We keep getting asked for the same machine by plant automation teams: a vertical XY gantry that carries their own tool or sensor left and right and up and down in front of a line. They set it up on a concrete floor, fit the tool and wire it to their cabinet. I want us to build 40 a year. The tool weighs up to 15 kg, with its centre no more than 50 mm in front of the mounting face, and it must reach every point of a 1,500 x 1,500 mm area. The lowest tool position can't be over 250 mm above the floor. I need at least 1 m/s up and down and 1.5 m/s across, and it should come back to a point within 0.1 mm when approached from the same side.

With everything fitted it has to stay within 2.2 m wide, 1.0 m deep and 2.1 m high, wherever it stands in its travel, and under 100 kg without the tool. Their cabinets give 48 V DC, 800 W continuous for the motors, plus 24 V for small loads. Motor mounts must take a standard NEMA 23 face. Tool plates have four M6 holes, 76 mm apart across and 68 mm up. If the power fails, the tool must not come down. The halls are dry but dusty.

We're a small machine-building shop. A special tool has to earn its keep on a couple of hundred pieces or metres a year, and two fitters put each machine together by hand.

The designer's answer:

**What has to move, and how hard**

I budget 13 kg for everything that rises with the tool, so the lift carries 28 kg.

- Holding it takes 28 × 9.81 = 275 N.
- Stopping it downward at 10 m/s² takes 28 × 19.8 = 555 N.
- Across, tool and carriage are 16 kg. At 25 m/s² that is 400 N, which also pushes the stand sideways.

**Which axis rides on which**

| Layout | At the brief's limits | Verdict |
|---|---|---|
| One upright, cantilevered beam | 147 N × 1.5 m = 220 N m on one carriage; 2,400 N on roller pairs 92 mm apart | Too much for small guides |
| Upright that travels sideways | The fast axis moves about 28 kg, so 700 N at 25 m/s² | Slow axis gains, fast axis loses |
| Two uprights lifting a beam | The fast axis moves 16 kg | Chosen |

The uprights stand 1,740 mm apart. One actuator type serves all three places, 1,650 mm long upright and 1,730 mm across. Between bumpers they leave 1,510 and 1,590 mm.

**Belts, because screws whirl**

A 16 mm screw with 20 mm lead needs 4,500 rpm for 1.5 m/s. At 1.7 m length it whirls below 1,600 rpm, even with both ends held stiffly. A steel-corded HTD 5M belt, 25 mm wide, has no such limit. Its 18-tooth pulleys feed 90 mm a turn.

Each belt end lies in a tooth plate inside a closed clamp. I estimate that nine teeth bear 830 N. With 400 N of pretension, the cross belt's tight run reaches about 790 N in a stop, which is a thin margin. With the tool at the left, the left belt takes about 81% of the load: 0.81 × 555 = 450 N. A stop at full motor torque could pull an estimated 890 N there and over 1,000 N on the cross belt, so the drives must keep to their ramps.

**One motor for two uprights**

A motor on each upright would rack the beam if the two lost step. I use one lift motor and a 12.7 mm cross shaft at the bottom, behind the beam's path.

| | Lift | Cross |
|---|---|---|
| Servo | 400 W, 1.27 N m, 4,000 rpm | Same |
| Reducer | 5:1 | 3:1 |
| Rated force (torque × ratio × 0.95 ÷ 14.3 mm) | 421 N | 253 N |
| Peak force | 1,263 N | 759 N |
| Top speed | 1.2 m/s | 2.0 m/s |

At 3:1 the lift would have 253 N, less than the 275 N it must hold. At 5:1 the cross axis would reach only 1.2 m/s.

The cross shaft turns at 800 rpm. With flexible couplings its 1.6 m free length would whirl near 580 rpm. Rigid couplings raise the ideal figure to 1,300 rpm; I expect 1,100 with real ends.

The cross motor hangs under the beam's left end. In line, housing, bracket, reducer and motor would reach 30 + 53 + 70 + 130 = 283 mm below the beam's centre, into the floor at the 250 mm limit. A right-angle reducer reaches 153 mm.

**Guides that the extrusion can hold**

Profile rails want a machined seat along each long profile. Instead, two hardened 7.94 mm rods lie in extruded grooves, and a wheel rolls the lips shut on them. Each carriage has four grooved rollers, two on eccentric bushes to take out play. Sealed bearings and oiled felt wipers deal with dust.

The tool carriage has the worst load along its rollers' axes, when both axes stop at once. The payload's centre is 72.5 mm ahead of the rods. The lift's stop gives 15 × 19.8 × 0.0725 ÷ 0.043 ÷ 2 = 250 N on a roller, and the cross stop adds 15 × 25 × 0.0725 ÷ 0.092 ÷ 2 = 148 N: 400 N in all.

The lift carriages have the worst radial load, since they hold the beam's ends square. With the tool a third of the way across, that takes up to 16 × 19.8 × 1.74 × 4 ÷ 27 = 82 N m, or 82 ÷ 0.092 = 890 N on one roller. The beam's weight and a cross stop add to this and the give of the joints takes some off, so I reckon with 900 N.

**A stand that doesn't sway**

Two free posts of 50.8 x 38.1 mm channel would sway 6 mm under 400 N at the top. Two welded ladders, each 282 mm high, leave 754 mm of post free between them. With stiff ladders the posts then give 400 × 754³ ÷ (12 × 210,000 × 442,000) = 0.15 mm; real joints add to that. Braces at 25° hold the posts front to back.

The posts are as wide as the profile, so flat tabs join both. Shims at the ladder ends set the two guides parallel. The feet need anchors: at a friction of 0.3, 98 kg resists only 290 N of the 400.

**Pieces and how we make them**

| Pieces | Material | Process and what it asks |
|---|---|---|
| Posts, braces, ties, rails, struts | S235 channel and tube | Sawn, drilled, welded, painted; the braces' scarfs are ground |
| Props, two in the box (not in the model yet) | S235 tube and plate, rubber sheet | Sawn, laser-cut, welded, painted; the rubber is glued in |
| Feet, tabs, lugs | S235 | Laser, flat outlines |
| Flags, chain anchor, socket shelf | S235 | Laser and one bend |
| Shims, belt pads | Galvanised DX51D | Laser |
| Profiles | 6063-T6 | Extruded; one die for 201 m a year |
| Guide rods | Hardened shaft steel | Sawn, chamfered |
| Housings, carriages, clamps, tooth plates, adapters, brackets | 6061-T6 | Milled, anodised; rounded pocket corners; the clamps' eyes are broached |
| Pulleys, flanges | 6061-T6 | Turned; pulleys from toothed bar |
| Pulley shafts | C45 | Turned, milled, ground |
| Cross shaft | Stainless 303 | Sawn, seats ground |
| Roller bushes | Stainless 303 | Turned |
| Bumpers | NBR | Moulded, 240 a year from one tool |
| Wipers | Felt | Laser |

Belts, 6001 bearings, rollers, couplings, servos, reducers, switches, energy chain and fasteners are bought.

**Ends of travel and cables**

Inductive switches trip 80 mm before the ends of the stroke. The lift stops from top speed in 1.2² ÷ 20 = 72 mm, the cross axis in 2² ÷ 50 = 80 mm. The flags keep the switches covered until the bumpers are squeezed.

The beam's three cables run in a 36 x 25 mm energy chain outboard of the left post. All six cables end in keyed sockets on a shelf there. The chain has 10 mm of width left for tool leads; the buyer runs them along the beam.

**Building and reaching it**

Side frames and ladders are welded, coated and bolted together. Actuators are built on the bench. The left upright goes on first, then cross shaft and right upright, then the beam, levelled before the last coupling is clamped. Motors, the lift's switches and the cables follow. The cross shaft comes out sideways once its couplings slide back. Belts are tensioned from the carriage ends.

**Check against the brief**

| Target | Verdict |
|---|---|
| 1,500 x 1,500 mm | Met: 1,510 and 1,590 between bumpers |
| 15 kg, centre 50 mm ahead | Drive force met: 421 N rated against 275, peaks of 1,263 and 759 N against 555 and 400; the belts' grip and roller loads of 900 N radial and 400 N axial to be tested, the rollers first checked against their maker's ratings |
| 1 and 1.5 m/s | Met: 1.2 and 2.0, but slower near the ends of travel |
| 0.1 mm repeatability | To be tested with one payload; open if the payload changes in use, as the cross shaft then winds up differently |
| Lowest tool 250 mm | Met: 208 |
| 2.2 x 1.0 x 2.1 m | Met: about 2.00 x 0.90 x 1.85, including the cable loop at the top |
| Under 100 kg | Met by estimate: 83 |
| 48 V, 800 W continuous | Met for steady lifting: 275 N × 1.2 m/s = 330 W before losses. Starts draw short peaks above 800 W, so a full duty cycle is to be tested. At 24 V, brakes and switches take 2 × 0.3 + 4 × 0.015 = 0.66 A |
| NEMA 23, tool holes | Met: 47.14 mm bolt square and 38.1 mm pilot; four M6, 76 mm apart across and 68 mm up |
| Tool stays up | Missed in motion: from full speed downward it runs on an estimated 110 mm. Before release I must ask the buyer how far it may, and work out a lower speed or a stronger brake if that is less. At rest the brake holds 2 × 5 = 10 N m at the pulleys against 3.9 |
| Dust | To be tested |
| 40 a year, tooling, two fitters | Met: die, rolling wheel, broach and mould each serve over 200 metres or pieces; assembly is by hand |

These weak spots remain. The first stays open; props, speed caps and a fence are to cover the others, except for the lift's cap downward, which must be settled before release:

- The cross shaft winds up. As the payload crosses, the right side sinks about 0.2 mm: 1.8 N m × 1.63 m ÷ 197 N m² × 14.3 mm. It repeats for one payload, but changes with another: 15 kg more or less shifts the right side by about 0.2 mm, twice what the brief allows. I must ask the buyer whether the payload changes in use; if so, a thicker cross shaft has to be worked out, and the lift belts' stretch under the payload checked too.
- The brake acts through the belts. Nothing catches the beam if they break. While it runs, the fence named below keeps people out from under it. Each machine is also to come with two props, still to be modelled, each 1,000 mm of ladder tube with a foot plate below and a rubber-lined fork above. Before anyone works beneath the beam, it is lowered onto them, close inside the uprights, and the power is locked off. Together they bear 275 N; each would buckle at about 8,000 N.
- On brakes alone I estimate stops of 110 mm (lift) and 170 mm (cross). From switch to bumper there are only 85 and 125, so a power failure near an end could hit the bumper harder than the 0.4 m/s it absorbs. The drives must therefore allow no more than 0.4 m/s toward the upper bumper over the last 110 mm, and toward the cross bumpers over the last 170 mm. As modelled, they slow to 0.4 m/s only once a switch trips, so these caps have yet to be added. The last 105 and 125 mm of the stroke then take 0.26 and 0.31 s. Downward, the lift gains about 0.1 m/s for every 10 ms that the brake takes to close, so 0.4 m/s is too fast there; that cap has to be worked out from the brake's closing time.
- The cross reducer comes down to 50 mm above the floor, so the cell's fence must keep feet out. The brief names no fence, so our offer and manual make one a condition: its gate switch stops both drives, and it stands at least 0.8 m from all that moves. If a drive misses its ramp, the relay cuts the power after 0.25 s, and the brakes need up to 2 × 0.11 ÷ 1.2 = 0.18 s more. At a walking speed of 1.6 m/s that is 0.43 × 1.6 = 0.69 m; the rest leaves 0.07 s for switch and relay. The brakes' times are estimates, to be measured on the first machine. The fence takes floor space, and the buyer has yet to agree to it.

These points are still open, and the model has an answer to none: the lift's speed cap downward, its run-on when the power fails, the caps toward the other bumpers, the props, the cross shaft's wind-up if the payload changes, and the buyer's consent to the fence.

design.py (build123d, millimetres) builds the pieces and their assembly, and ends with product, the parts list, where each made piece names the folder of its shop programs. Its other words: bodies: what moves as one, the first standing still; joins: how the copies of a body hold; joints: a tree, each at 0 in the pose drawn; stops: copies that meet at the end of a range; couples: gears, screws, belts and cables; cables: drawn only; order: each copy with the way it comes from, and how far; show: about six seconds of the product at work; stands: false if it is held, hung or bolted down; mounted: what a wall, door or bench holds; carries: the load of its use; yearly: how many are made in a year; spec: the ratings, loads, sizes and flows of such a product; drives: what moves each axis; tools: tool points with their payload; unit: two parts of one bought reducer or screw. Part 1 of 3:

FILE: design.py
"""Vertical XY belt gantry: two upright belt actuators on a welded stand lift a third, which carries the tool plate."""

from math import cos, radians, sin, sqrt, tan

from build123d import *


STROKE = 1500
PAYLOAD_KG = 15
LEFT, RIGHT = SIDES = (-1, 1)
X, Y, Z = Vector(1, 0, 0), Vector(0, 1, 0), Vector(0, 0, 1)
LEAD_IN = 0.5

# Threads and holes
PITCH = {3: 0.5, 4: 0.7, 5: 0.8, 6: 1, 8: 1.25}
TAP_DRILL = {3: 2.5, 4: 3.3, 5: 4.2, 6: 5, 8: 6.8}
CLEAR = {3: 3.4, 4: 4.5, 5: 5.5, 6: 6.6, 8: 9}
COUNTERBORE = {3: 6, 4: 7.5, 5: 9.5, 6: 11}
DRILL_POINT = 0.3  # height of a 118 degree point, in diameters
RUN_OUT = 1.6  # pitches of drilled hole under a tap

# Side frames; the posts' front faces lie at y = 0
SPAN = 1740
CHANNEL_W, CHANNEL_H, LIGHT_CHANNEL_H = 50.8, 38.1, 31.75
CHANNEL_WALL = 4.763
POST_TOP = 1620
FOOT, FOOT_T, FOOT_R = 88, 4.76, 5
ANCHOR_PITCH = 66
BRACE_ANGLE, BRACE_TOP = 25, 1478
LOWER_TIE_TOP, UPPER_TIE_TOP = 138, 1015
BRACE_SLOPE = tan(radians(BRACE_ANGLE))
BRACE_RUN = LIGHT_CHANNEL_H / cos(radians(BRACE_ANGLE))
BRACE_LENGTH = (BRACE_TOP - FOOT_T) / cos(radians(BRACE_ANGLE))
BRACE_HEEL = CHANNEL_H + (BRACE_TOP - FOOT_T) * BRACE_SLOPE
SCARF_LENGTH = LIGHT_CHANNEL_H / BRACE_SLOPE
SAW_SWING, SCARF_SHORT = 60, 2  # the scarf's tip stays as sawn and takes the weld
SCARF_START = SCARF_SHORT / (1 / BRACE_SLOPE - tan(radians(SAW_SWING)))
LOWER_TIE_LENGTH = (BRACE_TOP - LOWER_TIE_TOP) * BRACE_SLOPE - BRACE_RUN
UPPER_TIE_LENGTH = (BRACE_TOP - UPPER_TIE_TOP) * BRACE_SLOPE - BRACE_RUN

# Ladders
TUBE_W, TUBE_D = 41.275, 20.637
TUBE_WALL, TUBE_R = 2, 2.5
LADDER_Z, LADDER_H = (225, 1261), 282
LADDER_Y = CHANNEL_H / 2
# The posts are straightened after welding; a shim of 0 to 3 at each ladder end then sets the two lift guides parallel and to their span, within 0.2
SHIM_T, SHIM_W, SHIM_L = 1.52, 20, 196
RAIL_LENGTH = SPAN - CHANNEL_W - 2 * SHIM_T
STRUT_LENGTH = LADDER_H - 2 * TUBE_W
BAY = (RAIL_LENGTH - TUBE_W) / 3
LADDER_BOLTS = (-85, 85)  # M8 from inside the end strut into nuts welded in the post's open channel
WELD_NUT_AF, WELD_NUT_H, COLLAR_D, COLLAR_H = 14, 5.6, 10.5, 0.9  # DIN 929 M8
ACCESS_D, CAP_D, CAP_T, CAP_BARB = 13.5, 15.5, 0.8, 0.35  # way for bolt and driver, closed by a cap
VENT = 4  # vents each strut into its rail

# Tabs that hold the uprights to the posts
TAB_T, TAB_H, TAB_R = 3.42, 73, 2
TAB_FRONT = -26
TAB_Z = (183, 939, POST_TOP - TAB_H / 2)
TAB_POST_Y, TAB_POST_HOLES, TAB_SLOT_HOLES = 20, (-20, 0, 20), (-25, 25)
LUG_W = LADDER_Y - TUBE_D / 2 - TAB_FRONT

# Actuator profile: x across, its back at y = 0, its face toward -y, z along it
PROFILE_W, PROFILE_D, PROFILE_EDGE = CHANNEL_W, 57, 1
BODY_D, HEAD_W = 35, 46.4
RECESS_W = 31.5
RECESS_Y = -41.5  # floor under the belt
CAVITY = [(16.5, -9), (16.5, -25), (22.4, -25), (22.4, -34), (16.5, -38), (15.5, -39)]  # return way of the belt
SLOT_W, SLOT_LIP, SLOT_INSIDE, SLOT_DEPTH = 6.2, 1.8, 11, 6.1  # slot 6, for M3 to M5 slot nuts
SIDE_SLOT_Y = -17
BACK_SLOT_X = 9.5
ROD_D, ROD_X, ROD_Y = 7.938, 21.5, -43.5  # guide rods in the sides of the head
ROD_END_GAP, ROD_CHAMFER = 0.4, 0.4
ROD_GRIP, ROD_MOUTH = 0.02, 8.1  # each rod is pressed sideways into an open groove
FURROW_Y, FURROW_W, FURROW_DEPTH = 5.1, 1, 0.6  # a wheel rolls a furrow beside each lip, which closes it on the rod
PORT_X, FRONT_PORT_Y, REAR_PORT_Y = 19.5, -53, -6
PORT_THREAD = 14
PORTS = [(s * PORT_X, y) for y in (FRONT_PORT_Y, REAR_PORT_Y) for s in SIDES]
UPRIGHT_LENGTH, UPRIGHT_Z = 1650, 133
BEAM_LENGTH = 1730

# Belt and pulleys: HTD 5M, 18 teeth, 90 mm a turn
TEETH, BELT_PITCH = 18, 5
FEED = TEETH * BELT_PITCH
BELT_W = 25
BELT_BACK = 1.7
PULLEY_D, PULLEY_W = 27.5, 26  # cut from toothed bar stock
GROOVE_D, GROOVE_DEPTH, TIP_R = 3.12, 2.16, 0.48  # HTD 5M groove
GROOVE_R = PULLEY_D / 2 - GROOVE_DEPTH + GROOVE_D / 2
HUB_D, HUB_W, LAND_D, PULLEY_LENGTH = 20, 29.2, 17, 30
FLANGE_D, FLANGE_T, FLANGE_FLARE, FLANGE_PRESS = 31, 1.5, 0.4, 0.07
SHAFT_D, SEAT_D = 12, 12.005  # ground to 12 k5
KEY, KEY_LENGTH, KEYSEAT_DEPTH, KEYWAY_TOP = 4, 20, 2.5, 7.8  # DIN 6885 A 4 x 4 x 20
SHORT_KEY_LENGTH, SHORT_KEY_Z = 14, 43  # DIN 6885 A 4 x 4 x 14, in the motor couplings
PULLEY_KEY, COUPLING_KEY = (0, KEY_LENGTH), (SHORT_KEY_Z, SHORT_KEY_LENGTH)
BEARING_D, BEARING_W, BEARING_RING = 28, 8, 17.1  # 6001-2RS
BEARING_FACE = PULLEY_LENGTH / 2 + BEARING_W
SHAFT_CLIP_T, SHAFT_GROOVE_D, SHAFT_GROOVE_W = 1, 11.5, 1.1  # DIN 471 12 x 1
BORE_CLIP_T, BORE_GROOVE_D, BORE_GROOVE_W = 1.2, 29.4, 1.3  # DIN 472 28 x 1.2
SHAFT_STUB, SHAFT_REACH = 26, 54  # from the pulley's middle to a short and a driving end

# End housing: its base on the profile's end, z away from it
HOUSING_W, HOUSING_D, HOUSING_H = 60, 59, 55
AXLE_Y, AXLE_Z = -35, 27
FRONT_SHOULDER, REAR_SHOULDER, CREST = 38, 28, (-45, -30)
HOUSING_OUTLINE = [(0, 0), (0, REAR_SHOULDER), (CREST[1], HOUSING_H), (CREST[0], HOUSING_H), (-HOUSING_D, FRONT_SHOULDER), (-HOUSING_D, 0)]
POCKET_W, POCKET_R = 30.5, 5
POCKET_STEPS = [(37, 38), (29, 44)]  # length and depth
NOTCH_R, FRONT_SEAT, REAR_SEAT = 4, 34, REAR_SHOULDER
MOUNT_R, MOUNT_ANGLES, MOUNT_THREAD = 20, (-38, 38, 180), 10
MOUNT_HOLES = [(MOUNT_R * cos(radians(a)), MOUNT_R * sin(radians(a))) for a in MOUNT_ANGLES]  # toward the profile, across
BACK_HOLE_Z, BACK_THREAD = 14, 11  # for the beam adapters, and for the screws that set each upright's height on its post

# Bumper; it stays 1 below the tool face, so a wide tool plate passes over it
BUMPER_W, BUMPER_T, BUMPER_SEAT, BUMPER_SKIRT = 35, 6, 12, 7
NOSE_W, NOSE_LENGTH, NOSE_DROP, BUMPER_R = 22, 12, 6, 1.5
PEG_D, PEG_X, PEG_Z, PEG_PRESS = 6, 8, 6, 0.5
BARB_SPAN, BARB_W, BARB_L = 7.6, 2.5, 1.5  # the barbs catch inside the pulley pocket
PEG_LENGTH = HOUSING_D + AXLE_Y - POCKET_STEPS[0][0] / 2

# Carriage, in the profile's directions about its own middle
CARRIAGE_W, CARRIAGE_L, CARRIAGE_R = 105, 130, 4
FACE_Y, UNDER_Y, FLOOR_Y, BACK_Y = -66, -58, -50, -36
GAP_W, THROAT_W = 53, 49
NOTCH_W, NOTCH_Z, NOTCH_CORNER = 40, 45, 3.5
TOOL_HOLES = [(x, z) for x in (-34, 34) for z in (-38, 38)]
ROW_HOLES = [(x, z) for x in (-44, 44) for z in (-56, -18, 18, 56)]
TOOL_THREAD, ROW_THREAD = 12, 10
ROLLER_D, ROLLER_W, ROLLER_BORE, ROLLER_RING, ROLLER_REACH = 24, 11, 8, 13, 15  # LFR 50/8-8 track roller
ROLLER_X, ROLLER_Z, ECCENTRIC = ROD_X + ROLLER_REACH, 46, 0.5
ROLLER_POCKET_D, BOSS_D, STUD_THREAD = 27, 12, 11
BOSS_Y = ROD_Y - ROLLER_W / 2
BUSH_AF, BUSH_HEAD, BUSH_BORE, BUSH_PLAY, BUSH_SHORT = 12.7, 5, 5.1, 0.01, 0.3  # its head stands clear of the pocket for a spanner
WIPER_T, WIPER_X, WIPER_W, WIPER_SQUEEZE = 12, 35, 11.3, 0.3
ROLLER_PRELOAD, RACE_PLAY = 0.03, 0.004
RIG_X, RIG_HOLES, RIG_THREAD = 48, (-31, 0, 31), 7  # for the flags

# Belt clamp: the belt's end passes through a closed eye, between a toothed plate and a steel pad that two set screws press on its back
CLAMP_Z, CLAMP_L, CLAMP_HEAD_L, CLAMP_HEAD_W, CLAMP_CHAMFER = 58, 40, 10, 39, 1.5
TONGUE_W, TONGUE_GAP, EYE_FLOOR_T = 30, 0.3, 2.5
EYE_W, EYE_TOP, EYE_R = 25.8, -52.2, 0.4
TOOTH_PLATE_T, TOOTH_D, TOOTH_CHAMFER, EAR_L = 4, 3.175, 0.45, 5  # HTD 5M grooves; the plate's ears bear on the eye's walls and take the pull
HOOK_L, HOOK_H, HOOK_PLAY = 2.5, 1.4, 0.2  # the plate's other end drops over the eye's floor, and can't lift once the pad is in
PAD_W, PAD_T, BELT_SQUEEZE = 24, 1.52, 0.15
PAD_SCREWS, PAD_SCREW_L = (-13.5, -29), 5
LAND_Y = AXLE_Y - PULLEY_D / 2
PAD_Y = LAND_Y - BELT_BACK + BELT_SQUEEZE
EYE_FLOOR = LAND_Y + TOOTH_PLATE_T
TONGUE_Y = EYE_FLOOR + EYE_FLOOR_T
TOOTH_Z = [HOOK_L - k * BELT_PITCH for k in range((CLAMP_L + EAR_L) // BELT_PITCH + 1)]
# Two M3 screws close above the belt draw the clamp to the carriage's rib; two M4 jack screws at the face take the tilt and lock it.
# The lift belts are tensioned to 500 N and the cross belt to 400 N, so that both runs stay taut in a stop
TAKE_UP = CLAMP_Z - CLAMP_HEAD_L - NOTCH_Z
TENSION_X, TENSION_Y, TENSION_SEAT, TENSION_THREAD = 8, -54.8, 9, 10
JACK_X, JACK_Y, JACK_L = 15, (FACE_Y + UNDER_Y) / 2, 10
RIB_W, RIB_Y, RIB_Z = 24, -51, CLAMP_Z - CLAMP_L - TAKE_UP

# Beam adapter
ADAPTER_W, ADAPTER_H, ADAPTER_T, ADAPTER_R = 84, 92, 10, 4
ADAPTER_FRONT_SINK, ADAPTER_BACK_SINK, BEAM_NUT_Z = 6.2, 5.5, 15
ADAPTER_NUT_X = SPAN / 2 - BEAM_LENGTH / 2 + BEAM_NUT_Z
ADAPTER_HOUSING_X = SPAN / 2 - BEAM_LENGTH / 2 - BACK_HOLE_Z
BEAM_Y = FACE_Y - ADAPTER_T
BEAM_Z, TOOL_X = 945, -8

# Motor bracket: z from the housing's side to the motor's face, x toward the profile
NEMA, NEMA_PITCH, NEMA_PILOT, NEMA_PILOT_H = 57, 47.14, 38.1, 1.6  # NEMA 23
NEMA_HOLES = [(a * NEMA_PITCH / 2, b * NEMA_PITCH / 2) for a in SIDES for b in SIDES]
BRACKET_L, BRACKET_D, BRACKET_PLATE, BRACKET_PLATE_T, BRACKET_STEP_T, BRACKET_R = 53, 50, 78, 6, 5, 3
WINDOW_W, WINDOW_Z, WINDOW_R = 34, (9, 41), 5
BRACKET_FLOOR, BRACKET_HOLE, SPIGOT_L, SPIGOT_PLAY = 6, 22, 3, 0.03

# Couplings and cross shaft; places from the pulley's middle
LINK_D, LINK_END = 12.7, 56
LINK_LENGTH = SPAN - 2 * LINK_END
LINK_SEAT_D, LINK_SEAT_L = 11.995, 38  # 12 h6; a coupling slides back wholly onto it, so the shaft comes out sideways
# The cross shaft's couplings are rigid: they hold its whirling speed over 1100 rpm, and the slender shaft itself gives to misalignment
SHAFT_COUPLING = dict(d=40, length=36, screw=5, arm=12.5, seat=5, screws=(7, 29))
HUB_GAP, HUB_BOLT_R, HUB_BOLT_D = 2, 14, 6
HUB_PILOT = 20
# The motors' couplings are two keyed jaw hubs with a preloaded spider between them
JAW_HUB = dict(d=30, length=13, screw=4, arm=9.5, seat=4, screws=(7,))
SPIDER_T, SPIDER_BORE, SPIDER_CORE, JAW_ANGLE, JAW_GAP = 10, 13, 18, 40, 1
SHAFT_COUPLING_Z, MOTOR_COUPLING_Z = 35, 37

# Motors and gearboxes: both axes have the same braked servo, whose full load has about 10 times its rotor's inertia or less
OUTPUT_SHAFT_L, MOTOR_FLANGE_T, RELIEF = 25, 6, 10
SERVO = dict(frame=60, pitch=49.5, screw=4, pilot=50, pilot_h=3, shaft=14, shaft_l=30, key=5, length=130, seams=(14, 70, 106))
SERVO_NM, OVERLOAD, SERVO_RPM = 1.27, 3, 4000
GEARBOX_L, INPUT_Z, INPUT_FACE, INPUT_FLANGE_T, NECK_D = 70, 38, 54, 8, 36  # the cross gearbox stays 50 or more above the floor
LIFT_RATIO, CROSS_RATIO, GEAR_EFFICIENCY, WHEEL_D, WHEEL_T, SLEEVE_D = 5, 3, 0.95, 44, 6, 22
M23, M23_THREAD, PLUG_D, PLUG_L = 23, 8, 26, 42
CROSS_SOCKET = Location((-46, 0, 65), (180, 0, 0))  # mouths of the motors' angled sockets
LIFT_SOCKET = Location((-46, 12, 81), (-90, 0, 0))
ELBOW_L = 16

# Limit switches and wiring
SWITCH_L, SWITCH_W, SWITCH_T, SWITCH_SPOT, SWITCH_HOLES, SWITCH_SINK = 30, 18, 10, 4, (-8, -20), 3.2
FLAG_T, FLAG_BACK, SENSE_GAP = 2.28, -8, 3
# Each switch trips so far before the end of the stroke, and its flag covers it from there until the bumper is squeezed flat.
# From top speed, on the drives' stop ramps, the lift needs 72 to stop and the cross axis 80
END_ZONE = 80
FLAG_X = PROFILE_W / 2 + SWITCH_T + SENSE_GAP
FLAG_BEND, FLAG_NECK = 36, 10  # beyond the bend's ends, foot and blade are cut back from the roller studs
LIFT_FLAG = dict(z=(-FLAG_BEND, 90), foot=56, relief=9, screws=RIG_HOLES)  # its wide foot carries the energy chain's moving end
CROSS_FLAG = dict(z=(-78, 58), foot=14, relief=15, screws=RIG_HOLES[::2])
COVER_L, COVER_W, COVER_T, COVER_LEG, COVER_BARB = 460, 8, 0.7, 2.8, 0.4
COVER_X = (-485, -20, 445)
SHELF_T, SHELF_W, SHELF_Y, SHELF_LEG, SHELF_TOP = 3.04, 82, (8, 150), 45, 1130
SHELF_SCREWS = [(15, 18), (31, 37)]  # y, drop from the shelf's top
MOTOR_CABLE_D, LEAD_D = 10, 3
CLIP_T, CLIP_W = 1.2, 10
CABLE_CLIP, LEAD_CLIP = dict(bore=MOTOR_CABLE_D + LEAD_D, arm=14, screw=4), dict(bore=2 * LEAD_D, arm=8, screw=3)
CLIP_Z, CLIP_Y = (320, 570, 820), 28
TOP_CLIP_Z, BACK_CLIP_X, BEAM_CLIP_X = 1660, -776, -845

# Energy chain: it hangs outboard of the left post, and its bend stays 19 above the lift motor at the bottom of the lift
CHAIN_W, CHAIN_H, CHAIN_WALL, CHAIN_R, CHAIN_LINKS = 36, 25, 3, 75, 8  # links in the bend
CHAIN_X, CHAIN_RISE, CHAIN_SPARE = 74, 45, 5  # moving end from the left carriage's middle; straight run left at the ends of the lift
CHAIN_END_L, CHAIN_CHEEK_L, CHAIN_COMB_L, CHAIN_BASE = 48, 22, 12, 14
CHAIN_END_HOLES = [(s * 7, 29) for s in SIDES]
ANCHOR_W, ANCHOR_FOOT, ANCHOR_Z, ANCHOR_SCREWS, ANCHOR_DROP = 70, 48, (985, 1045), (20, 39), 19

# The axes' travel from bumper to bumper, and the chain that follows the lift
LIFT_MID = UPRIGHT_Z + UPRIGHT_LENGTH / 2
LIFT_RANGE = [LIFT_MID + s * (UPRIGHT_LENGTH / 2 - NOSE_LENGTH - CLAMP_Z) - BEAM_Z for s in SIDES]
CROSS_RANGE = [s * (BEAM_LENGTH / 2 - NOSE_LENGTH - CLAMP_Z) - TOOL_X for s in SIDES]
BEND_Y, BEND_Z = BACK_Y + FLAG_T + CHAIN_BASE + CHAIN_R, BEAM_Z + CHAIN_RISE - CHAIN_SPARE + LIFT_RANGE[0] / 2
FIXED_END_Z = BEND_Z + LIFT_RANGE[1] / 2 + CHAIN_SPARE
ANCHOR_Y, CHAIN_OUT = BEND_Y + CHAIN_R + CHAIN_BASE, CHAIN_X - CHANNEL_W / 2
MOTOR_SOCKETS = [(26, 92), (CHAIN_OUT, BEND_Y + CHAIN_R)]  # lift, cross: outward from the post, y
SWITCH_SOCKETS = [(19, 25), (19, 55), (CHAIN_OUT, BEND_Y), (68, 85)]


# Features that several pieces share

def half_section(*points):
    """The outline (radius, z) of a round piece, to revolve about Z."""
    with BuildSketch(Plane.XZ) as outline:
        Polygon(*points, align=None)
    return outline.sketch


def sink(points, way, *outline):
    """Cuts a round tool of this outline (radius, depth) into the piece at each point."""
    tool = Solid.revolve(half_section(*outline).face(), 360, Axis.Z)
    with Locations(*[Plane(p, z_dir=way).location for p in points]):
        add(tool, mode=Mode.SUBTRACT)


def pilot_depth(d, thread):
    return thread + RUN_OUT * PITCH[d]


def drilled(points, way, d, depth):
    sink(points, way, (0, 0), (d / 2, 0), (d / 2, depth), (0, depth))


def tapped(points, way, d, thread):
    core, deep = TAP_DRILL[d], pilot_depth(d, thread)
    sink(points, way, (0, 0), (d / 2, 0), (d / 2, thread), (core / 2, thread), (core / 2, deep), (0, deep + DRILL_POINT * core))


def counterbored(points, way, d, seat, depth):
    head, hole = COUNTERBORE[d] / 2, CLEAR[d] / 2
    sink(points, way, (0, 0), (head, 0), (head, seat), (hole, seat), (hole, depth), (0, depth))


def block(x, y, z, mode=Mode.ADD):
    """A box between two values on each axis."""
    with Locations((sum(x) / 2, sum(y) / 2, sum(z) / 2)):
        Box(abs(x[1] - x[0]), abs(y[1] - y[0]), abs(z[1] - z[0]), mode=mode)


def rod(d, z0, z1, mode=Mode.ADD):
    with Locations((0, 0, (z0 + z1) / 2)):
        Cylinder(d / 2, abs(z1 - z0), mode=mode)


def both(half):
    return -half, half


def depth_plane(y):
    """A sketch plane at this y with x and z as its axes; it extrudes toward -y."""
    return Plane.XZ.offset(-y)


def channel_section(height):
    with BuildSketch() as section:
        Rectangle(CHANNEL_W, height, align=(Align.CENTER, Align.MIN))
        with Locations((0, CHANNEL_WALL)):
            Rectangle(CHANNEL_W - 2 * CHANNEL_WALL, height, align=(Align.CENTER, Align.MIN), mode=Mode.SUBTRACT)
    return section.sketch


def tube_section():
    with BuildSketch() as section:
        RectangleRounded(TUBE_W, TUBE_D, TUBE_R)
        RectangleRounded(TUBE_W - 2 * TUBE_WALL, TUBE_D - 2 * TUBE_WALL, TUBE_R - TUBE_WALL, mode=Mode.SUBTRACT)
    return section.sketch


# Stand

def post_holes(side):
    """Holes through a post's flanges, M4 threads and seats for the weld nuts: size, flange, y, height above the floor."""
    holes = [(4, s, TAB_POST_Y, z + dz) for s in SIDES for z in TAB_Z for dz in TAB_POST_HOLES]
    holes += [(COLLAR_D, -side, LADDER_Y, z + LADDER_H / 2 + dz) for z in LADDER_Z for dz in LADDER_BOLTS]
    if side == LEFT:
        holes += [(4, side, CLIP_Y, z) for z in CLIP_Z] + [(4, side, y, SHELF_TOP - drop) for y, drop in SHELF_SCREWS]
    return holes


SEAT_HOLES = [(s * BACK_SLOT_X, 0, UPRIGHT_Z - BACK_HOLE_Z - FOOT_T) for s in SIDES]


def post(side):
    with BuildPart() as piece:
        extrude(channel_section(CHANNEL_H), POST_TOP - FOOT_T)
        for d, flange, y, z in post_holes(side):
            drilled([(flange * CHANNEL_W / 2, y, z - FOOT_T)], -flange * X, d, CHANNEL_WALL)
        drilled(SEAT_HOLES, Y, CLEAR[5], CHANNEL_WALL)
    return piece.part


def make_left_post():
    return post(LEFT)


def make_right_post():
    return post(RIGHT)


def make_brace():
    """z runs from the heel up the back of the web; the top is scarfed to lie on the post."""
    with BuildPart() as piece:
        extrude(channel_section(LIGHT_CHANNEL_H), BRACE_LENGTH)
        with BuildSketch(Plane.YZ):
            Polygon((0, 0), (LIGHT_CHANNEL_H, LIGHT_CHANNEL_H * BRACE_SLOPE), (LIGHT_CHANNEL_H, BRACE_LENGTH - SCARF_LENGTH),
                    (SCARF_START, BRACE_LENGTH - SCARF_START / BRACE_SLOPE), (0, BRACE_LENGTH - SCARF_SHORT), align=None)
        extrude(amount=CHANNEL_W, both=True, mode=Mode.INTERSECT)
    return piece.part


def tie(height, length, holes=()):
    """z runs from the post to the brace, y down from the web."""
    with BuildPart() as piece:
        extrude(channel_section(height), length + height)
        with BuildSketch(Plane.YZ):
            Polygon((0, 0), (height, 0), (height, length + height * BRACE_SLOPE), (0, length), align=None)
        extrude(amount=CHANNEL_W, both=True, mode=Mode.INTERSECT)
        if holes:
            drilled(holes, X, 4, CHANNEL_WALL)
    return piece.part


TIE_HOLES = [(-CHANNEL_W / 2, ANCHOR_DROP, ANCHOR_Y + y - CHANNEL_H) for y in ANCHOR_SCREWS]


def make_lower_tie():
    return tie(CHANNEL_H, LOWER_TIE_LENGTH)


def make_left_upper_tie():
    return tie(LIGHT_CHANNEL_H, UPPER_TIE_LENGTH, TIE_HOLES)


def make_right_upper_tie():
    return tie(LIGHT_CHANNEL_H, UPPER_TIE_LENGTH)


def make_foot():
    with BuildPart() as piece:
        with BuildSketch():
            RectangleRounded(FOOT, FOOT, FOOT_R)
            with GridLocations(ANCHOR_PITCH, ANCHOR_PITCH, 2, 2):
                Circle(CLEAR[8] / 2, mode=Mode.SUBTRACT)
        extrude(amount=FOOT_T)
    return piece.part


RAIL_VENTS = [(TUBE_W / 2, 0, k * BAY / 2) for k in (-3, -1, 1, 3)]


def make_rail():
    with BuildPart() as piece:
        extrude(tube_section(), RAIL_LENGTH / 2, both=True)
        drilled(RAIL_VENTS, -X, VENT, TUBE_WALL + 1)
    return piece.part


def make_strut():
    with BuildPart() as piece:
        extrude(tube_section(), STRUT_LENGTH / 2, both=True)
    return piece.part


def make_end_strut():
    """The wall at +x is bolted to the post."""
    with BuildPart() as piece:
        extrude(tube_section(), STRUT_LENGTH / 2, both=True)
        drilled([(TUBE_W / 2, 0, z) for z in LADDER_BOLTS], -X, CLEAR[8], TUBE_WALL + 1)
        drilled([(-TUBE_W / 2, 0, z) for z in LADDER_BOLTS], X, ACCESS_D, TUBE_WALL + 1)
    return piece.part


def make_ladder_shim():
    """Its open slots slip over the loosened bolts."""
    with BuildPart() as piece:
        with BuildSketch():
            Rectangle(SHIM_W, SHIM_L)
            with Locations(*[(SHIM_W / 2, y) for y in LADDER_BOLTS]):
                SlotCenterToCenter(SHIM_W, CLEAR[8], mode=Mode.SUBTRACT)
        extrude(amount=SHIM_T)
    return piece.part


def make_ladder_lug():
    """x runs forward from the end strut."""
    with BuildPart() as piece:
        with BuildSketch() as outline:
            Rectangle(LUG_W, TAB_H, align=(Align.MIN, Align.CENTER))
            fillet(outline.vertices().group_by(Axis.X)[-1], TAB_R)
        extrude(amount=TAB_T)
    return piece.part


TAB_HOLES = [(TAB_POST_Y, z) for z in TAB_POST_HOLES] + [(SIDE_SLOT_Y, z) for z in TAB_SLOT_HOLES]


def make_tab():
    with BuildPart() as piece:
        with BuildSketch():
            with Locations(((TAB_FRONT + CHANNEL_H) / 2, 0)):
                RectangleRounded(CHANNEL_H - TAB_FRONT, TAB_H, TAB_R)
            with Locations(*TAB_HOLES):
                Circle(CLEAR[4] / 2, mode=Mode.SUBTRACT)
        extrude(amount=TAB_T)
    return piece.part


# Actuator

def profile_section(rolled=True):
    """As rolled over the rods, or as extruded, with open grooves."""
    body, head, recess, seat = PROFILE_W / 2, HEAD_W / 2, RECESS_W / 2, (ROD_D - ROD_GRIP) / 2
    with BuildSketch() as section:
        Polygon((0, 0), (0, RECESS_Y), (recess, RECESS_Y), (recess, -PROFILE_D), (head, -PROFILE_D),
                (head, head - body - BODY_D), (body, -BODY_D), (body, 0), align=None)
        Polygon((0, CAVITY[-1][1]), *CAVITY[::-1], (0, CAVITY[0][1]), align=None, mode=Mode.SUBTRACT)
        fillet([v for v in section.vertices() if v.X > 0], PROFILE_EDGE)
        with Locations(Location((BACK_SLOT_X, 0), 0), Location((body, SIDE_SLOT_Y), -90)):
            Rectangle(SLOT_W, SLOT_LIP, align=(Align.CENTER, Align.MAX), mode=Mode.SUBTRACT)
            with Locations((0, -SLOT_LIP)):
                Rectangle(SLOT_INSIDE, SLOT_DEPTH - SLOT_LIP, align=(Align.CENTER, Align.MAX), mode=Mode.SUBTRACT)
        with Locations((ROD_X, ROD_Y)):
            Circle(seat, mode=Mode.SUBTRACT)
            if not rolled:
                Polygon((0, seat), (0, -seat), (head - ROD_X, -ROD_MOUTH / 2), (head - ROD_X, ROD_MOUTH / 2), align=None, mode=Mode.SUBTRACT)
        if rolled:
            with Locations(*[(head, ROD_Y + s * FURROW_Y) for s in SIDES]):
                Polygon((0, FURROW_W / 2), (-FURROW_DEPTH, 0), (0, -FURROW_W / 2), align=None, mode=Mode.SUBTRACT)
        with Locations((PORT_X, FRONT_PORT_Y), (PORT_X, REAR_PORT_Y)):
            Circle(TAP_DRILL[4] / 2, mode=Mode.SUBTRACT)
        mirror(about=Plane.YZ)
    return section.sketch


def profile(length, rolled=True):
    with BuildPart() as piece:
        extrude(profile_section(rolled), length, dir=Z)
        drilled([(x, y, 0) for x, y in PORTS], Z, 4, PORT_THREAD)
        drilled([(x, y, length) for x, y in PORTS], -Z, 4, PORT_THREAD)
    return piece.part


def make_upright_profile():
    return profile(UPRIGHT_LENGTH)


def make_beam_profile():
    return profile(BEAM_LENGTH)


def round_bar(d, z0, z1):
    with BuildPart() as piece:
        rod(d, z0, z1)
        chamfer(piece.edges().filter_by(GeomType.CIRCLE), ROD_CHAMFER)
    return piece.part


def make_upright_rod():
    return round_bar(ROD_D, ROD_END_GAP, UPRIGHT_LENGTH - ROD_END_GAP)


def make_beam_rod():
    return round_bar(ROD_D, ROD_END_GAP, BEAM_LENGTH - ROD_END_GAP)


LINK_SEAT = [(d / 2, LINK_LENGTH / 2 - back) for d, back in
             [(LINK_D, LINK_SEAT_L + 1), (LINK_SEAT_D, LINK_SEAT_L), (LINK_SEAT_D, ROD_CHAMFER), (LINK_SEAT_D - 2 * ROD_CHAMFER, 0)]]


def make_cross_shaft():
    with BuildPart() as piece:
        revolve(half_section((0, 0), (LINK_D / 2, 0), *LINK_SEAT, (0, LINK_LENGTH / 2)), Axis.Z)
        mirror(about=Plane.XY)
    return piece.part


def make_end_housing():
    half, seat, groove = HOUSING_W / 2, BEARING_D / 2, BORE_GROOVE_D / 2
    with BuildPart() as piece:
        with BuildSketch(Plane.YZ):
            Polygon(*HOUSING_OUTLINE, align=None)
        extrude(amount=half, both=True)
        # Pulley pocket
        for length, depth in POCKET_STEPS:
            with BuildSketch():
                with Locations((0, AXLE_Y)):
                    RectangleRounded(POCKET_W, length, POCKET_R)
            extrude(amount=depth, mode=Mode.SUBTRACT)
        # Bearing seats 28 H7 in one line, each with a lead-in and a circlip groove
        clip = half - BEARING_FACE
        for s in SIDES:
            sink([(s * half, AXLE_Y, AXLE_Z)], -s * X, (0, 0), (seat + LEAD_IN, 0), (seat, LEAD_IN), (seat, clip - BORE_GROOVE_W),
                 (groove, clip - BORE_GROOVE_W), (groove, clip), (seat, clip), (seat, half), (0, half))
            tapped([(s * half, AXLE_Y + v, AXLE_Z - u) for u, v in MOUNT_HOLES], -s * X, 4, MOUNT_THREAD)
        # Corner notches for the screws into the profile
        for x, y in PORTS:
            floor, out = (FRONT_SEAT, -1) if y == FRONT_PORT_Y else (REAR_SEAT, 1)
            with BuildSketch(Plane.XY.offset(floor)):
                with Locations((x + (half - NOTCH_R) * x / PORT_X, y + (half - NOTCH_R) * out)):
                    RectangleRounded(HOUSING_W, HOUSING_W, NOTCH_R)
            extrude(amount=HOUSING_H, mode=Mode.SUBTRACT)
        drilled([(x, y, 0) for x, y in PORTS], Z, CLEAR[4], FRONT_SEAT)
        drilled([(s * PEG_X, -HOUSING_D, PEG_Z) for s in SIDES], Y, PEG_D, HOUSING_D + AXLE_Y)
        tapped([(s * BACK_SLOT_X, 0, BACK_HOLE_Z) for s in SIDES], -Y, 5, BACK_THREAD)
    return piece.part


def make_bumper():
    """z = 0 lies on the housing's front, y runs toward the carriage; the nose bears on the housing's base."""
    with BuildPart() as piece:
        with BuildSketch():
            with Locations((0, (BUMPER_SKIRT - BUMPER_SEAT) / 2)):
                RectangleRounded(BUMPER_W, BUMPER_SEAT + BUMPER_SKIRT, BUMPER_R + 1)
            with Locations((0, NOSE_LENGTH / 2)):
                RectangleRounded(NOSE_W, NOSE_LENGTH, BUMPER_R + 1)
        extrude(amount=BUMPER_T)
        fillet(piece.edges().group_by(Axis.Z)[-1], BUMPER_R)
        with BuildSketch():
            with Locations((0, NOSE_LENGTH / 2)):
                RectangleRounded(NOSE_W, NOSE_LENGTH, BUMPER_R + 1)
        extrude(amount=-NOSE_DROP)
        # Pegs, each with a pair of barbs
        tip = -PEG_LENGTH - BARB_L
        with Locations(*[(s * PEG_X, -PEG_Z) for s in SIDES]):
            rod(PEG_D + PEG_PRESS, tip, 0)
        chamfer(piece.edges().group_by(Axis.Z)[0], LEAD_IN)
        with BuildSketch(*[Plane.YZ.offset(s * PEG_X) for s in SIDES]):
            with Locations((-PEG_Z, -PEG_LENGTH)):
                Polygon((BARB_SPAN / 2, 0), (-BARB_SPAN / 2, 0), (1 - PEG_D / 2, -BARB_L), (PEG_D / 2 - 1, -BARB_L), align=None)
        extrude(amount=BARB_W / 2, both=True)
    return piece.part


def pulley_section():
    with BuildSketch() as section:
        with Locations(Rot(0, 0, 180 / TEETH)):
            Circle(PULLEY_D / 2)
        with PolarLocations(GROOVE_R, TEETH, start_angle=180 / TEETH):
            Circle(GROOVE_D / 2, mode=Mode.SUBTRACT)
        fillet([v for v in section.vertices() if Vector(v).length > PULLEY_D / 2 - 0.01], TIP_R)
    return section.sketch


def make_pulley():
    bore, half = SHAFT_D / 2, PULLEY_LENGTH / 2
    hub = [(HUB_D / 2, PULLEY_W / 2), (HUB_D / 2, HUB_W / 2 - 0.3), (HUB_D / 2 - 0.3, HUB_W / 2), (LAND_D / 2, HUB_W / 2), (LAND_D / 2, half),
           (bore + LEAD_IN, half), (bore, half - LEAD_IN)]
    with BuildPart() as piece:
        extrude(pulley_section(), PULLEY_W / 2, both=True)
        rod(SHAFT_D, -half, half, Mode.SUBTRACT)
        revolve(half_section(*hub, *[(r, -z) for r, z in hub[::-1]]), Axis.Z)
        block((0, KEYWAY_TOP), both(KEY / 2), both(half), Mode.SUBTRACT)
    return piece.part


def make_pulley_flange():
    bore = (HUB_D - FLANGE_PRESS) / 2
    with BuildPart() as piece:
        revolve(half_section((bore, 0), (PULLEY_D / 2, 0), (FLANGE_D / 2, FLANGE_FLARE), (FLANGE_D / 2, FLANGE_T), (bore, FLANGE_T)), Axis.Z)
    return piece.part


def shaft_outline(low, high):
    r, groove, clip = SEAT_D / 2, SHAFT_GROOVE_D / 2, BEARING_FACE + SHAFT_GROOVE_W
    def end(reach):
        return [(r, BEARING_FACE), (groove, BEARING_FACE), (groove, clip), (r, clip), (r, reach - LEAD_IN), (r - LEAD_IN, reach), (0, reach)]
    return [(x, -z) for x, z in end(low)[::-1]] + end(high)


def pulley_shaft(low, high, keys=(PULLEY_KEY,)):
    with BuildPart() as piece:
        revolve(half_section(*shaft_outline(low, high)), Axis.Z)
        with BuildSketch(Plane.YZ.offset(SHAFT_D / 2 - KEYSEAT_DEPTH)):
            for z, length in keys:
                with Locations((0, z)):
                    SlotOverall(length, KEY, rotation=90)
        extrude(amount=KEY, mode=Mode.SUBTRACT)
    return piece.part


def make_idler_shaft():
    return pulley_shaft(SHAFT_STUB, SHAFT_STUB)


def make_drive_shaft():
    return pulley_shaft(SHAFT_STUB, SHAFT_REACH, (PULLEY_KEY, COUPLING_KEY))


def make_through_shaft():
    return pulley_shaft(SHAFT_REACH, SHAFT_REACH, (PULLEY_KEY, COUPLING_KEY))


STUDS = [(s * ROLLER_X, t * ROLLER_Z) for s in SIDES for t in SIDES]
RIG_POINTS = [(-RIG_X, z) for z in RIG_HOLES]


def make_carriage():
    with BuildPart() as piece:
        with BuildSketch(depth_plane(BACK_Y)):
            RectangleRounded(CARRIAGE_W, CARRIAGE_L, CARRIAGE_R)
            with Locations(*[(0, s * (NOTCH_Z + NOTCH_W / 2)) for s in SIDES]):
                RectangleRounded(NOTCH_W, NOTCH_W, NOTCH_CORNER, mode=Mode.SUBTRACT)
        extrude(amount=BACK_Y - FACE_Y)
        # Way for the profile's head
        block(both(GAP_W / 2), (FLOOR_Y, BACK_Y), both(CARRIAGE_L), Mode.SUBTRACT)
        block(both(THROAT_W / 2), (UNDER_Y, BACK_Y), both(CARRIAGE_L), Mode.SUBTRACT)
        block(both(RIB_W / 2), (UNDER_Y, RIB_Y), both(RIB_Z))
        # Roller and wiper pockets, with a boss under each roller's inner ring
        with BuildSketch(depth_plane(BACK_Y)):
            for x, z in STUDS:
                with Locations((x / 2, z)):
                    SlotCenterToCenter(ROLLER_X, ROLLER_POCKET_D)
            RectangleRounded(2 * WIPER_X, WIPER_T, NOTCH_CORNER)
        extrude(amount=BACK_Y - FLOOR_Y, mode=Mode.SUBTRACT)
        with BuildSketch(depth_plane(BOSS_Y)):
            with Locations(*STUDS):
                Circle(BOSS_D / 2)
        extrude(amount=BOSS_Y - FLOOR_Y)
        tapped([(x, BOSS_Y, z) for x, z in STUDS], -Y, 5, STUD_THREAD)
        tapped([(x, BACK_Y, z) for x, z in RIG_POINTS], -Y, 3, RIG_THREAD)
        tapped([(x, FACE_Y, z) for x, z in TOOL_HOLES], Y, 6, TOOL_THREAD)
        tapped([(x, FACE_Y, z) for x, z in ROW_HOLES], Y, 5, ROW_THREAD)
        for t in SIDES:
            tapped([(s * TENSION_X, TENSION_Y, t * RIB_Z) for s in SIDES], -t * Z, 3, TENSION_THREAD)
    return piece.part


def roller_bush(offset):
    """The head lies on the roller's inner ring at z = 0."""
    r, end = (ROLLER_BORE - BUSH_PLAY) / 2, BUSH_SHORT - ROLLER_W
    with BuildPart() as piece:
        with BuildSketch():
            RegularPolygon(BUSH_AF / 2, 6, major_radius=False)
        extrude(amount=BUSH_HEAD)
        revolve(half_section((0, 0), (0, end), (r - 0.3, end), (r, end + 0.3), (r, 0)), Axis.Z)
        drilled([(offset, 0, BUSH_HEAD)], -Z, BUSH_BORE, BUSH_HEAD - end)
    return piece.part


def make_plain_bush():
    return roller_bush(0)


def make_eccentric_bush():
    return roller_bush(ECCENTRIC)


WIPER_H, WIPER_SEAT = 2 * (ROD_Y - FLOOR_Y), ROD_D / 2 - WIPER_SQUEEZE


def make_wiper():
    """Oiled felt that bears on the rod's open side; the rod's axis is z, and x runs into the carriage's pocket."""
    with BuildPart() as piece:
        with BuildSketch():
            with Locations((WIPER_X - ROD_X, 0)):
                Rectangle(WIPER_W, WIPER_H, align=(Align.MAX, Align.CENTER))
            Circle(WIPER_SEAT, mode=Mode.SUBTRACT)
        extrude(amount=WIPER_T)
    return piece.part


EYE_Y, EYE_H = (EYE_FLOOR + EYE_TOP) / 2, EYE_FLOOR - EYE_TOP


def make_belt_clamp():
    """z = 0 is the end that meets the bumper, and where the belt comes in."""
    neck = UNDER_Y + TONGUE_GAP
    with BuildPart() as piece:
        block(both(CLAMP_HEAD_W / 2), (FACE_Y, neck), (-CLAMP_HEAD_L, 0))
        chamfer(piece.edges().filter_by(Axis.Y).group_by(Axis.Z)[0], CLAMP_CHAMFER)
        block(both(TONGUE_W / 2), (neck, TONGUE_Y), (-CLAMP_L, 0))
        with BuildSketch():
            with Locations((0, EYE_Y)):
                RectangleRounded(EYE_W, EYE_H, EYE_R)
        extrude(amount=-CLAMP_L, mode=Mode.SUBTRACT)
        drilled([(0, neck, z) for z in PAD_SCREWS], Y, 4, EYE_Y - neck)
        counterbored([(s * TENSION_X, TENSION_Y, 0) for s in SIDES], -Z, 3, TENSION_SEAT, CLAMP_L)
        drilled([(s * JACK_X, JACK_Y, 0) for s in SIDES], -Z, 4, CLAMP_HEAD_L)
    return piece.part


def make_tooth_plate():
    """In the clamp's directions, with y = 0 on the teeth's lands."""
    r, end = TOOTH_D / 2, -CLAMP_L - EAR_L
    with BuildPart() as piece:
        block(both(BELT_W / 2), (0, TOOTH_PLATE_T), (end, HOOK_L))
        block(both(BELT_W / 2), (0, TOOTH_PLATE_T + HOOK_H), (HOOK_PLAY, HOOK_L))
        block(both(TONGUE_W / 2), (0, TOOTH_PLATE_T), (end, -CLAMP_L))
        drilled([(s * BELT_W / 2, 0, r - CLAMP_L) for s in SIDES], Y, TOOTH_D, TOOTH_PLATE_T)
        with BuildSketch(Plane.YZ):
            with Locations(*[(0, z) for z in TOOTH_Z]):
                Polygon((0, r + TOOTH_CHAMFER), (0, -r - TOOTH_CHAMFER), (TOOTH_CHAMFER, -r), (GROOVE_DEPTH - r, -r), (GROOVE_DEPTH - r, r), (TOOTH_CHAMFER, r), align=None)
            with Locations(*[(GROOVE_DEPTH - r, z) for z in TOOTH_Z]):
                Circle(r)
        extrude(amount=TONGUE_W, both=True, mode=Mode.SUBTRACT)
    return piece.part


def make_belt_pad():
    with BuildPart() as piece:
        with BuildSketch():
            RectangleRounded(PAD_W, CLAMP_L, TAB_R)
        extrude(amount=PAD_T)
    return piece.part


ADAPTER_BACK_HOLES = [(x, s * BACK_SLOT_X) for x in (ADAPTER_NUT_X, ADAPTER_HOUSING_X) for s in SIDES]


def make_beam_adapter():
    """z = 0 lies on the lift carriage, x points to the beam's middle."""
    with BuildPart() as piece:
        with BuildSketch():
            RectangleRounded(ADAPTER_W, ADAPTER_H, ADAPTER_R)
        extrude(amount=ADAPTER_T)
        counterbored([(x, y, ADAPTER_T) for x, y in TOOL_HOLES], -Z, 6, ADAPTER_FRONT_SINK, ADAPTER_T)
        counterbored([(x, y, 0) for x, y in ADAPTER_BACK_HOLES], Z, 5, ADAPTER_BACK_SINK, ADAPTER_T)
    return piece.part


PLATE_Z = BRACKET_L - BRACKET_PLATE_T
STEP_Z = PLATE_Z - BRACKET_STEP_T


def make_motor_bracket():
    spigot, pilot = (BEARING_D - SPIGOT_PLAY) / 2, NEMA_PILOT / 2
    with BuildPart() as piece:
        revolve(half_section((0, -SPIGOT_L), (spigot - LEAD_IN, -SPIGOT_L), (spigot, LEAD_IN - SPIGOT_L), (spigot, 0), (BRACKET_D / 2, 0),
                             (BRACKET_D / 2, STEP_Z), (0, STEP_Z)), Axis.Z)
        with BuildSketch(Plane.XY.offset(STEP_Z)):
            RectangleRounded(NEMA, NEMA, BRACKET_R)
        extrude(amount=BRACKET_STEP_T)
        with BuildSketch(Plane.XY.offset(PLATE_Z)):
            RectangleRounded(BRACKET_PLATE, BRACKET_PLATE, BRACKET_R)
        extrude(amount=BRACKET_PLATE_T)
        # NEMA 23 pilot, which goes on as the room for the coupling
        deep = BRACKET_L - BRACKET_FLOOR
        sink([(0, 0, BRACKET_L)], -Z, (0, 0), (pilot + LEAD_IN, 0), (pilot, LEAD_IN), (pilot, deep), (0, deep))
        rod(BRACKET_HOLE, -SPIGOT_L, BRACKET_FLOOR, Mode.SUBTRACT)
        counterbored([(x, y, BRACKET_L) for x, y in MOUNT_HOLES], -Z, 4, deep, BRACKET_L)
        drilled([(x, y, BRACKET_L) for x, y in NEMA_HOLES], -Z, 5, BRACKET_L - STEP_Z)
        # Window to the coupling's screws
        with BuildSketch(Plane.XZ):
            with Locations((0, sum(WINDOW_Z) / 2)):
                RectangleRounded(WINDOW_W, WINDOW_Z[1] - WINDOW_Z[0], WINDOW_R)
        extrude(amount=BRACKET_D, both=True, mode=Mode.SUBTRACT)
    return piece.part


# Sheet pieces for switches and cables

def angle_section(leg_x, leg_y, t):
    """A right angle of sheet, its outer corner at the origin, bent to an inner radius of one thickness."""
    with BuildSketch() as section:
        Polygon((0, 0), (leg_x, 0), (leg_x, t), (t, t), (t, leg_y), (0, leg_y), align=None)
        fillet(section.vertices().sort_by_distance((t, t))[0], t)
        fillet(section.vertices().sort_by_distance((0, 0))[0], 2 * t)
    return section.sketch


FLAG_BLADE = FLAG_BACK - BACK_Y
FLAG_THREADS = [(CHAIN_X - FLAG_X + x, LIFT_FLAG["z"][1] - CHAIN_RISE - z) for x, z in CHAIN_END_HOLES]


def flag_sizes(f):
    """Length, the bend's ends, and holes (x, z)."""
    low, high = f["z"]
    return high - low, (high - FLAG_BEND, high + FLAG_BEND), [(RIG_X - FLAG_X, high - z) for z in f["screws"]]


def flag(f, threads=()):
    length, bend_ends, holes = flag_sizes(f)
    with BuildPart() as piece:
        extrude(angle_section(f["foot"], FLAG_BLADE, FLAG_T), length)
        for z, s in zip(bend_ends, SIDES):
            block((0, f["relief"]), (0, FLAG_NECK), (z, z + s * length), Mode.SUBTRACT)
        drilled([(x, 0, z) for x, z in holes], Y, CLEAR[3], FLAG_T)
        if threads:
            drilled([(x, 0, z) for x, z in threads], Y, 3, FLAG_T)
    return piece.part


def make_lift_flag():
    return flag(LIFT_FLAG, FLAG_THREADS)


def make_cross_flag():
    return flag(CROSS_FLAG)


ANCHOR_L = ANCHOR_Z[1] - ANCHOR_Z[0]
ANCHOR_THREADS = [(CHAIN_OUT + x, ANCHOR_Z[1] - FIXED_END_Z - z) for x, z in CHAIN_END_HOLES]
ANCHOR_HOLES = [(y, ANCHOR_Z[1] - UPPER_TIE_TOP + ANCHOR_DROP) for y in ANCHOR_SCREWS]


def make_chain_anchor():
    """x runs outward from the tie, y back along it, z down."""
    with BuildPart() as piece:
        extrude(angle_section(ANCHOR_W, ANCHOR_FOOT, SHELF_T), ANCHOR_L)
        drilled([(x, 0, z) for x, z in ANCHOR_THREADS], Y, 3, SHELF_T)
        drilled([(0, y, z) for y, z in ANCHOR_HOLES], X, CLEAR[4], SHELF_T)
    return piece.part


SHELF_L = SHELF_Y[1] - SHELF_Y[0]
SHELF_TOP_HOLES = [(x, SHELF_Y[1] - y, d + 0.3) for sockets, d in ((MOTOR_SOCKETS, M23), (SWITCH_SOCKETS, 8)) for x, y in sockets]
SHELF_LEG_HOLES = [(drop, SHELF_Y[1] - y) for y, drop in SHELF_SCREWS]


def make_socket_shelf():
    """x runs outward from the post, y down, z forward."""
    with BuildPart() as piece:
        extrude(angle_section(SHELF_W, SHELF_LEG, SHELF_T), SHELF_L)
        for x, z, d in SHELF_TOP_HOLES:
            drilled([(x, 0, z)], Y, d, SHELF_T)
        drilled([(0, y, z) for y, z in SHELF_LEG_HOLES], X, CLEAR[4], SHELF_T)
    return piece.part


# Bought parts

def hexagon(across, z0, z1, mode=Mode.ADD):
    with BuildSketch(Plane.XY.offset(z0)) as section:
        RegularPolygon(across / 2, 6, major_radius=False)
    extrude(section.sketch, z1 - z0, mode=mode)


def make_cap_screw(d, length):
    head, key = {3: (5.5, 2.5), 4: (7, 3), 5: (8.5, 4), 6: (10, 5), 8: (13, 6)}[d]
    with BuildPart() as piece:
        revolve(half_section((0, -length), (d * 0.38, -length), (d / 2, d * 0.12 - length), (d / 2, 0), (head / 2, 0), (head / 2, d * 0.9),
                             (head / 2 - d * 0.1, d), (0, d)), Axis.Z)
        hexagon(key, d * 0.45, d, Mode.SUBTRACT)
    return piece.part


def make_button_screw(d, length):
    head, high, key = 1.9 * d, 0.55 * d, {3: 2, 4: 2.5}[d]
    with BuildPart() as piece:
        revolve(half_section((0, -length), (d * 0.38, -length), (d / 2, d * 0.12 - length), (d / 2, 0), (head / 2, 0), (head / 2, high * 0.15),
                             (head * 0.45, high * 0.4), (head * 0.22, high), (0, high)), Axis.Z)
        hexagon(key, high * 0.35, high, Mode.SUBTRACT)
    return piece.part


def make_weld_nut():
    with BuildPart() as piece:
        hexagon(WELD_NUT_AF, 0, WELD_NUT_H)
        rod(COLLAR_D - 0.1, -COLLAR_H, 0)
        rod(8, -COLLAR_H, WELD_NUT_H, Mode.SUBTRACT)
    return piece.part


def make_hole_cap():
    """z = 0 lies on the tube; four thin fingers snap behind its wall."""
    r, tip = ACCESS_D / 2, -TUBE_WALL - 2
    with BuildPart() as piece:
        revolve(half_section((0, 0), (r - CAP_T, 0), (r - CAP_T, tip), (r - CAP_BARB, tip), (r + CAP_BARB, -TUBE_WALL), (r, -TUBE_WALL), (r, 0),
                             (CAP_D / 2, 0), (CAP_D / 2 - CAP_T, CAP_T), (0, CAP_T)), Axis.Z)
        with PolarLocations(0, 2, angular_range=180):
            block(both(CAP_D), both(1.5), (tip, 0), Mode.SUBTRACT)
    return piece.part


def make_set_screw(d, length):
    with BuildPart() as piece:
        revolve(half_section((0, -length), (d * 0.38, -length), (d / 2, d * 0.12 - length), (d / 2, 0), (0, 0)), Axis.Z)
        hexagon(d / 2, -d * 0.6, 0, Mode.SUBTRACT)
    return piece.part


NUT_TOP, NUT_BOTTOM = -0.4, -5.5

def make_slot_nut(d):
    """z = 0 is the profile's face, y runs along the slot. A sprung ball on the slot's floor keeps it where it is pushed."""
    with BuildPart() as piece:
        block(both(5), both(5), (NUT_BOTTOM, -SLOT_LIP))
        block(both(2.9), both(5), (-SLOT_LIP, NUT_TOP))
        with Locations((0, 3.8, 1 - SLOT_DEPTH)):
            Sphere(1)
        rod(d, NUT_BOTTOM, 0, Mode.SUBTRACT)
    return piece.part


def ring(bore, outside, z0, z1):
    with BuildPart() as piece:
        rod(outside, z0, z1)
        rod(bore, z0, z1, Mode.SUBTRACT)
    return piece.part


def make_bearing_inner_ring():
    return ring(SHAFT_D, BEARING_RING, 0, BEARING_W)


def make_bearing_outer_ring():
    with BuildPart() as piece:
        rod(BEARING_D, 0, BEARING_W)
        rod(BEARING_RING + 0.1, 0, BEARING_W, Mode.SUBTRACT)
        for z in (0, BEARING_W - 0.3):
            rod(BEARING_D - 4, z, z + 0.3, Mode.SUBTRACT)
    return piece.part


def make_roller_inner_ring():
    with BuildPart() as piece:
        rod(ROLLER_RING, *both(ROLLER_W / 2))
        rod(ROLLER_RING + 2, *both(2))
        rod(ROLLER_BORE, *both(ROLLER_W / 2), Mode.SUBTRACT)
    return piece.part


def make_roller():
    with BuildPart() as piece:
        rod(ROLLER_D, *both(ROLLER_W / 2 - 0.3))
        Torus(ROLLER_REACH + ROLLER_PRELOAD + 0.1, ROD_D / 2 + 0.1, mode=Mode.SUBTRACT)
        rod(ROLLER_RING + RACE_PLAY, *both(ROLLER_W / 2), Mode.SUBTRACT)
        rod(ROLLER_RING + 2 + RACE_PLAY, *both(2 + RACE_PLAY), Mode.SUBTRACT)
    return piece.part


def circlip(bore, outside, t):
    with BuildPart() as piece:
        rod(outside, 0, t)
        rod(bore, 0, t, Mode.SUBTRACT)
        block((0, outside), both(1.5), (0, t), Mode.SUBTRACT)
    return piece.part


def make_shaft_circlip():
    return circlip(SHAFT_GROOVE_D, 15.5, SHAFT_CLIP_T)


def make_bore_circlip():
    return circlip(24, BORE_GROOVE_D, BORE_CLIP_T)


def make_key(length):
    with BuildPart() as piece:
        with BuildSketch(Plane.YZ.offset(SHAFT_D / 2 - KEYSEAT_DEPTH)):
            SlotOverall(length, KEY, rotation=90)
        extrude(amount=KEY)
    return piece.part


def make_belt(length):
    # The belt's back, closed through its two clamps; its teeth lie in the pulleys' and tooth plates' grooves
    with BuildPart() as piece:
        with BuildSketch(Plane.YZ):
            with Locations((AXLE_Y, length / 2)):
                SlotCenterToCenter(length + 2 * AXLE_Z, PULLEY_D + 2 * BELT_BACK, rotation=90)
                SlotCenterToCenter(length + 2 * AXLE_Z, PULLEY_D, rotation=90, mode=Mode.SUBTRACT)
        extrude(amount=BELT_W / 2, both=True)
    return piece.part


def coupling_screws(c):
    return [(c["arm"], c["seat"], z) for z in c["screws"]]


def clamp_bore(c):
    """Bore, slit and screw holes of a clamp hub."""
    rod(SHAFT_D, 0, c["length"], Mode.SUBTRACT)
    block((0, c["d"]), both(0.6), (0, c["length"]), Mode.SUBTRACT)
    drilled(coupling_screws(c), Y, COUNTERBORE[c["screw"]], c["d"])
    drilled(coupling_screws(c), -Y, CLEAR[c["screw"]], c["seat"])
    drilled(coupling_screws(c), -Y, c["screw"], c["d"])


def make_shaft_coupling():
    """Two clamp hubs on a pilot, bolted face to face through spacers."""
    d, length = SHAFT_COUPLING["d"], SHAFT_COUPLING["length"]
    gap, bolts = [(length + s * HUB_GAP) / 2 for s in SIDES], [(0, s * HUB_BOLT_R) for s in SIDES]
    with BuildPart() as piece:
        rod(d, 0, length)
        chamfer(piece.edges().filter_by(GeomType.CIRCLE), 1)
        rod(d, *gap, Mode.SUBTRACT)
        rod(HUB_PILOT, *gap)
        with Locations(*bolts, (-HUB_BOLT_R, 0)):
            rod(HUB_BOLT_D + 1, *gap)
        # Sunk bolt heads in both faces
        for z, inward in ((0, Z), (length, -Z)):
            sink([(x, y, z) for x, y in bolts], inward, (0, 0), (HUB_BOLT_D / 2, 0), (HUB_BOLT_D / 2, 1.5), (1.3, 1.5), (1.3, 3.5), (0, 3.5))
        clamp_bore(SHAFT_COUPLING)
    return piece.part


def jaws(angles, z0, z1, mode=Mode.ADD):
    for angle in angles:
        with Locations(Rot(0, 0, angle - JAW_ANGLE / 2)):
            add(Solid.revolve(half_section((SPIDER_CORE / 2, z0), (JAW_HUB["d"] / 2, z0), (JAW_HUB["d"] / 2, z1), (SPIDER_CORE / 2, z1)).face(), JAW_ANGLE, Axis.Z), mode=mode)


def make_jaw_hub():
    length = JAW_HUB["length"]
    with BuildPart() as piece:
        rod(JAW_HUB["d"], 0, length)
        chamfer(piece.edges().group_by(Axis.Z)[0], 1)
        jaws((45, 225), length, length + SPIDER_T - JAW_GAP)
        block((-KEYWAY_TOP, 0), both(KEY / 2), (0, length), Mode.SUBTRACT)
        clamp_bore(JAW_HUB)
    return piece.part


def make_spider():
    with BuildPart() as piece:
        rod(JAW_HUB["d"] - 0.6, 0, SPIDER_T)
        jaws(range(45, 360, 90), 0, SPIDER_T, Mode.SUBTRACT)
        rod(SPIDER_BORE, 0, SPIDER_T, Mode.SUBTRACT)
    return piece.part


def corner_points(pitch):
    return [(a * pitch / 2, b * pitch / 2) for a in SIDES for b in SIDES]


def frame_section(frame, pitch):
    """A square motor body with a groove at each corner for the flange screws."""
    with BuildSketch() as section:
        Rectangle(frame, frame)
        with Locations(*corner_points(pitch + RELIEF)):
            RectangleRounded(2 * RELIEF, 2 * RELIEF, RELIEF / 2, mode=Mode.SUBTRACT)
    return section.sketch
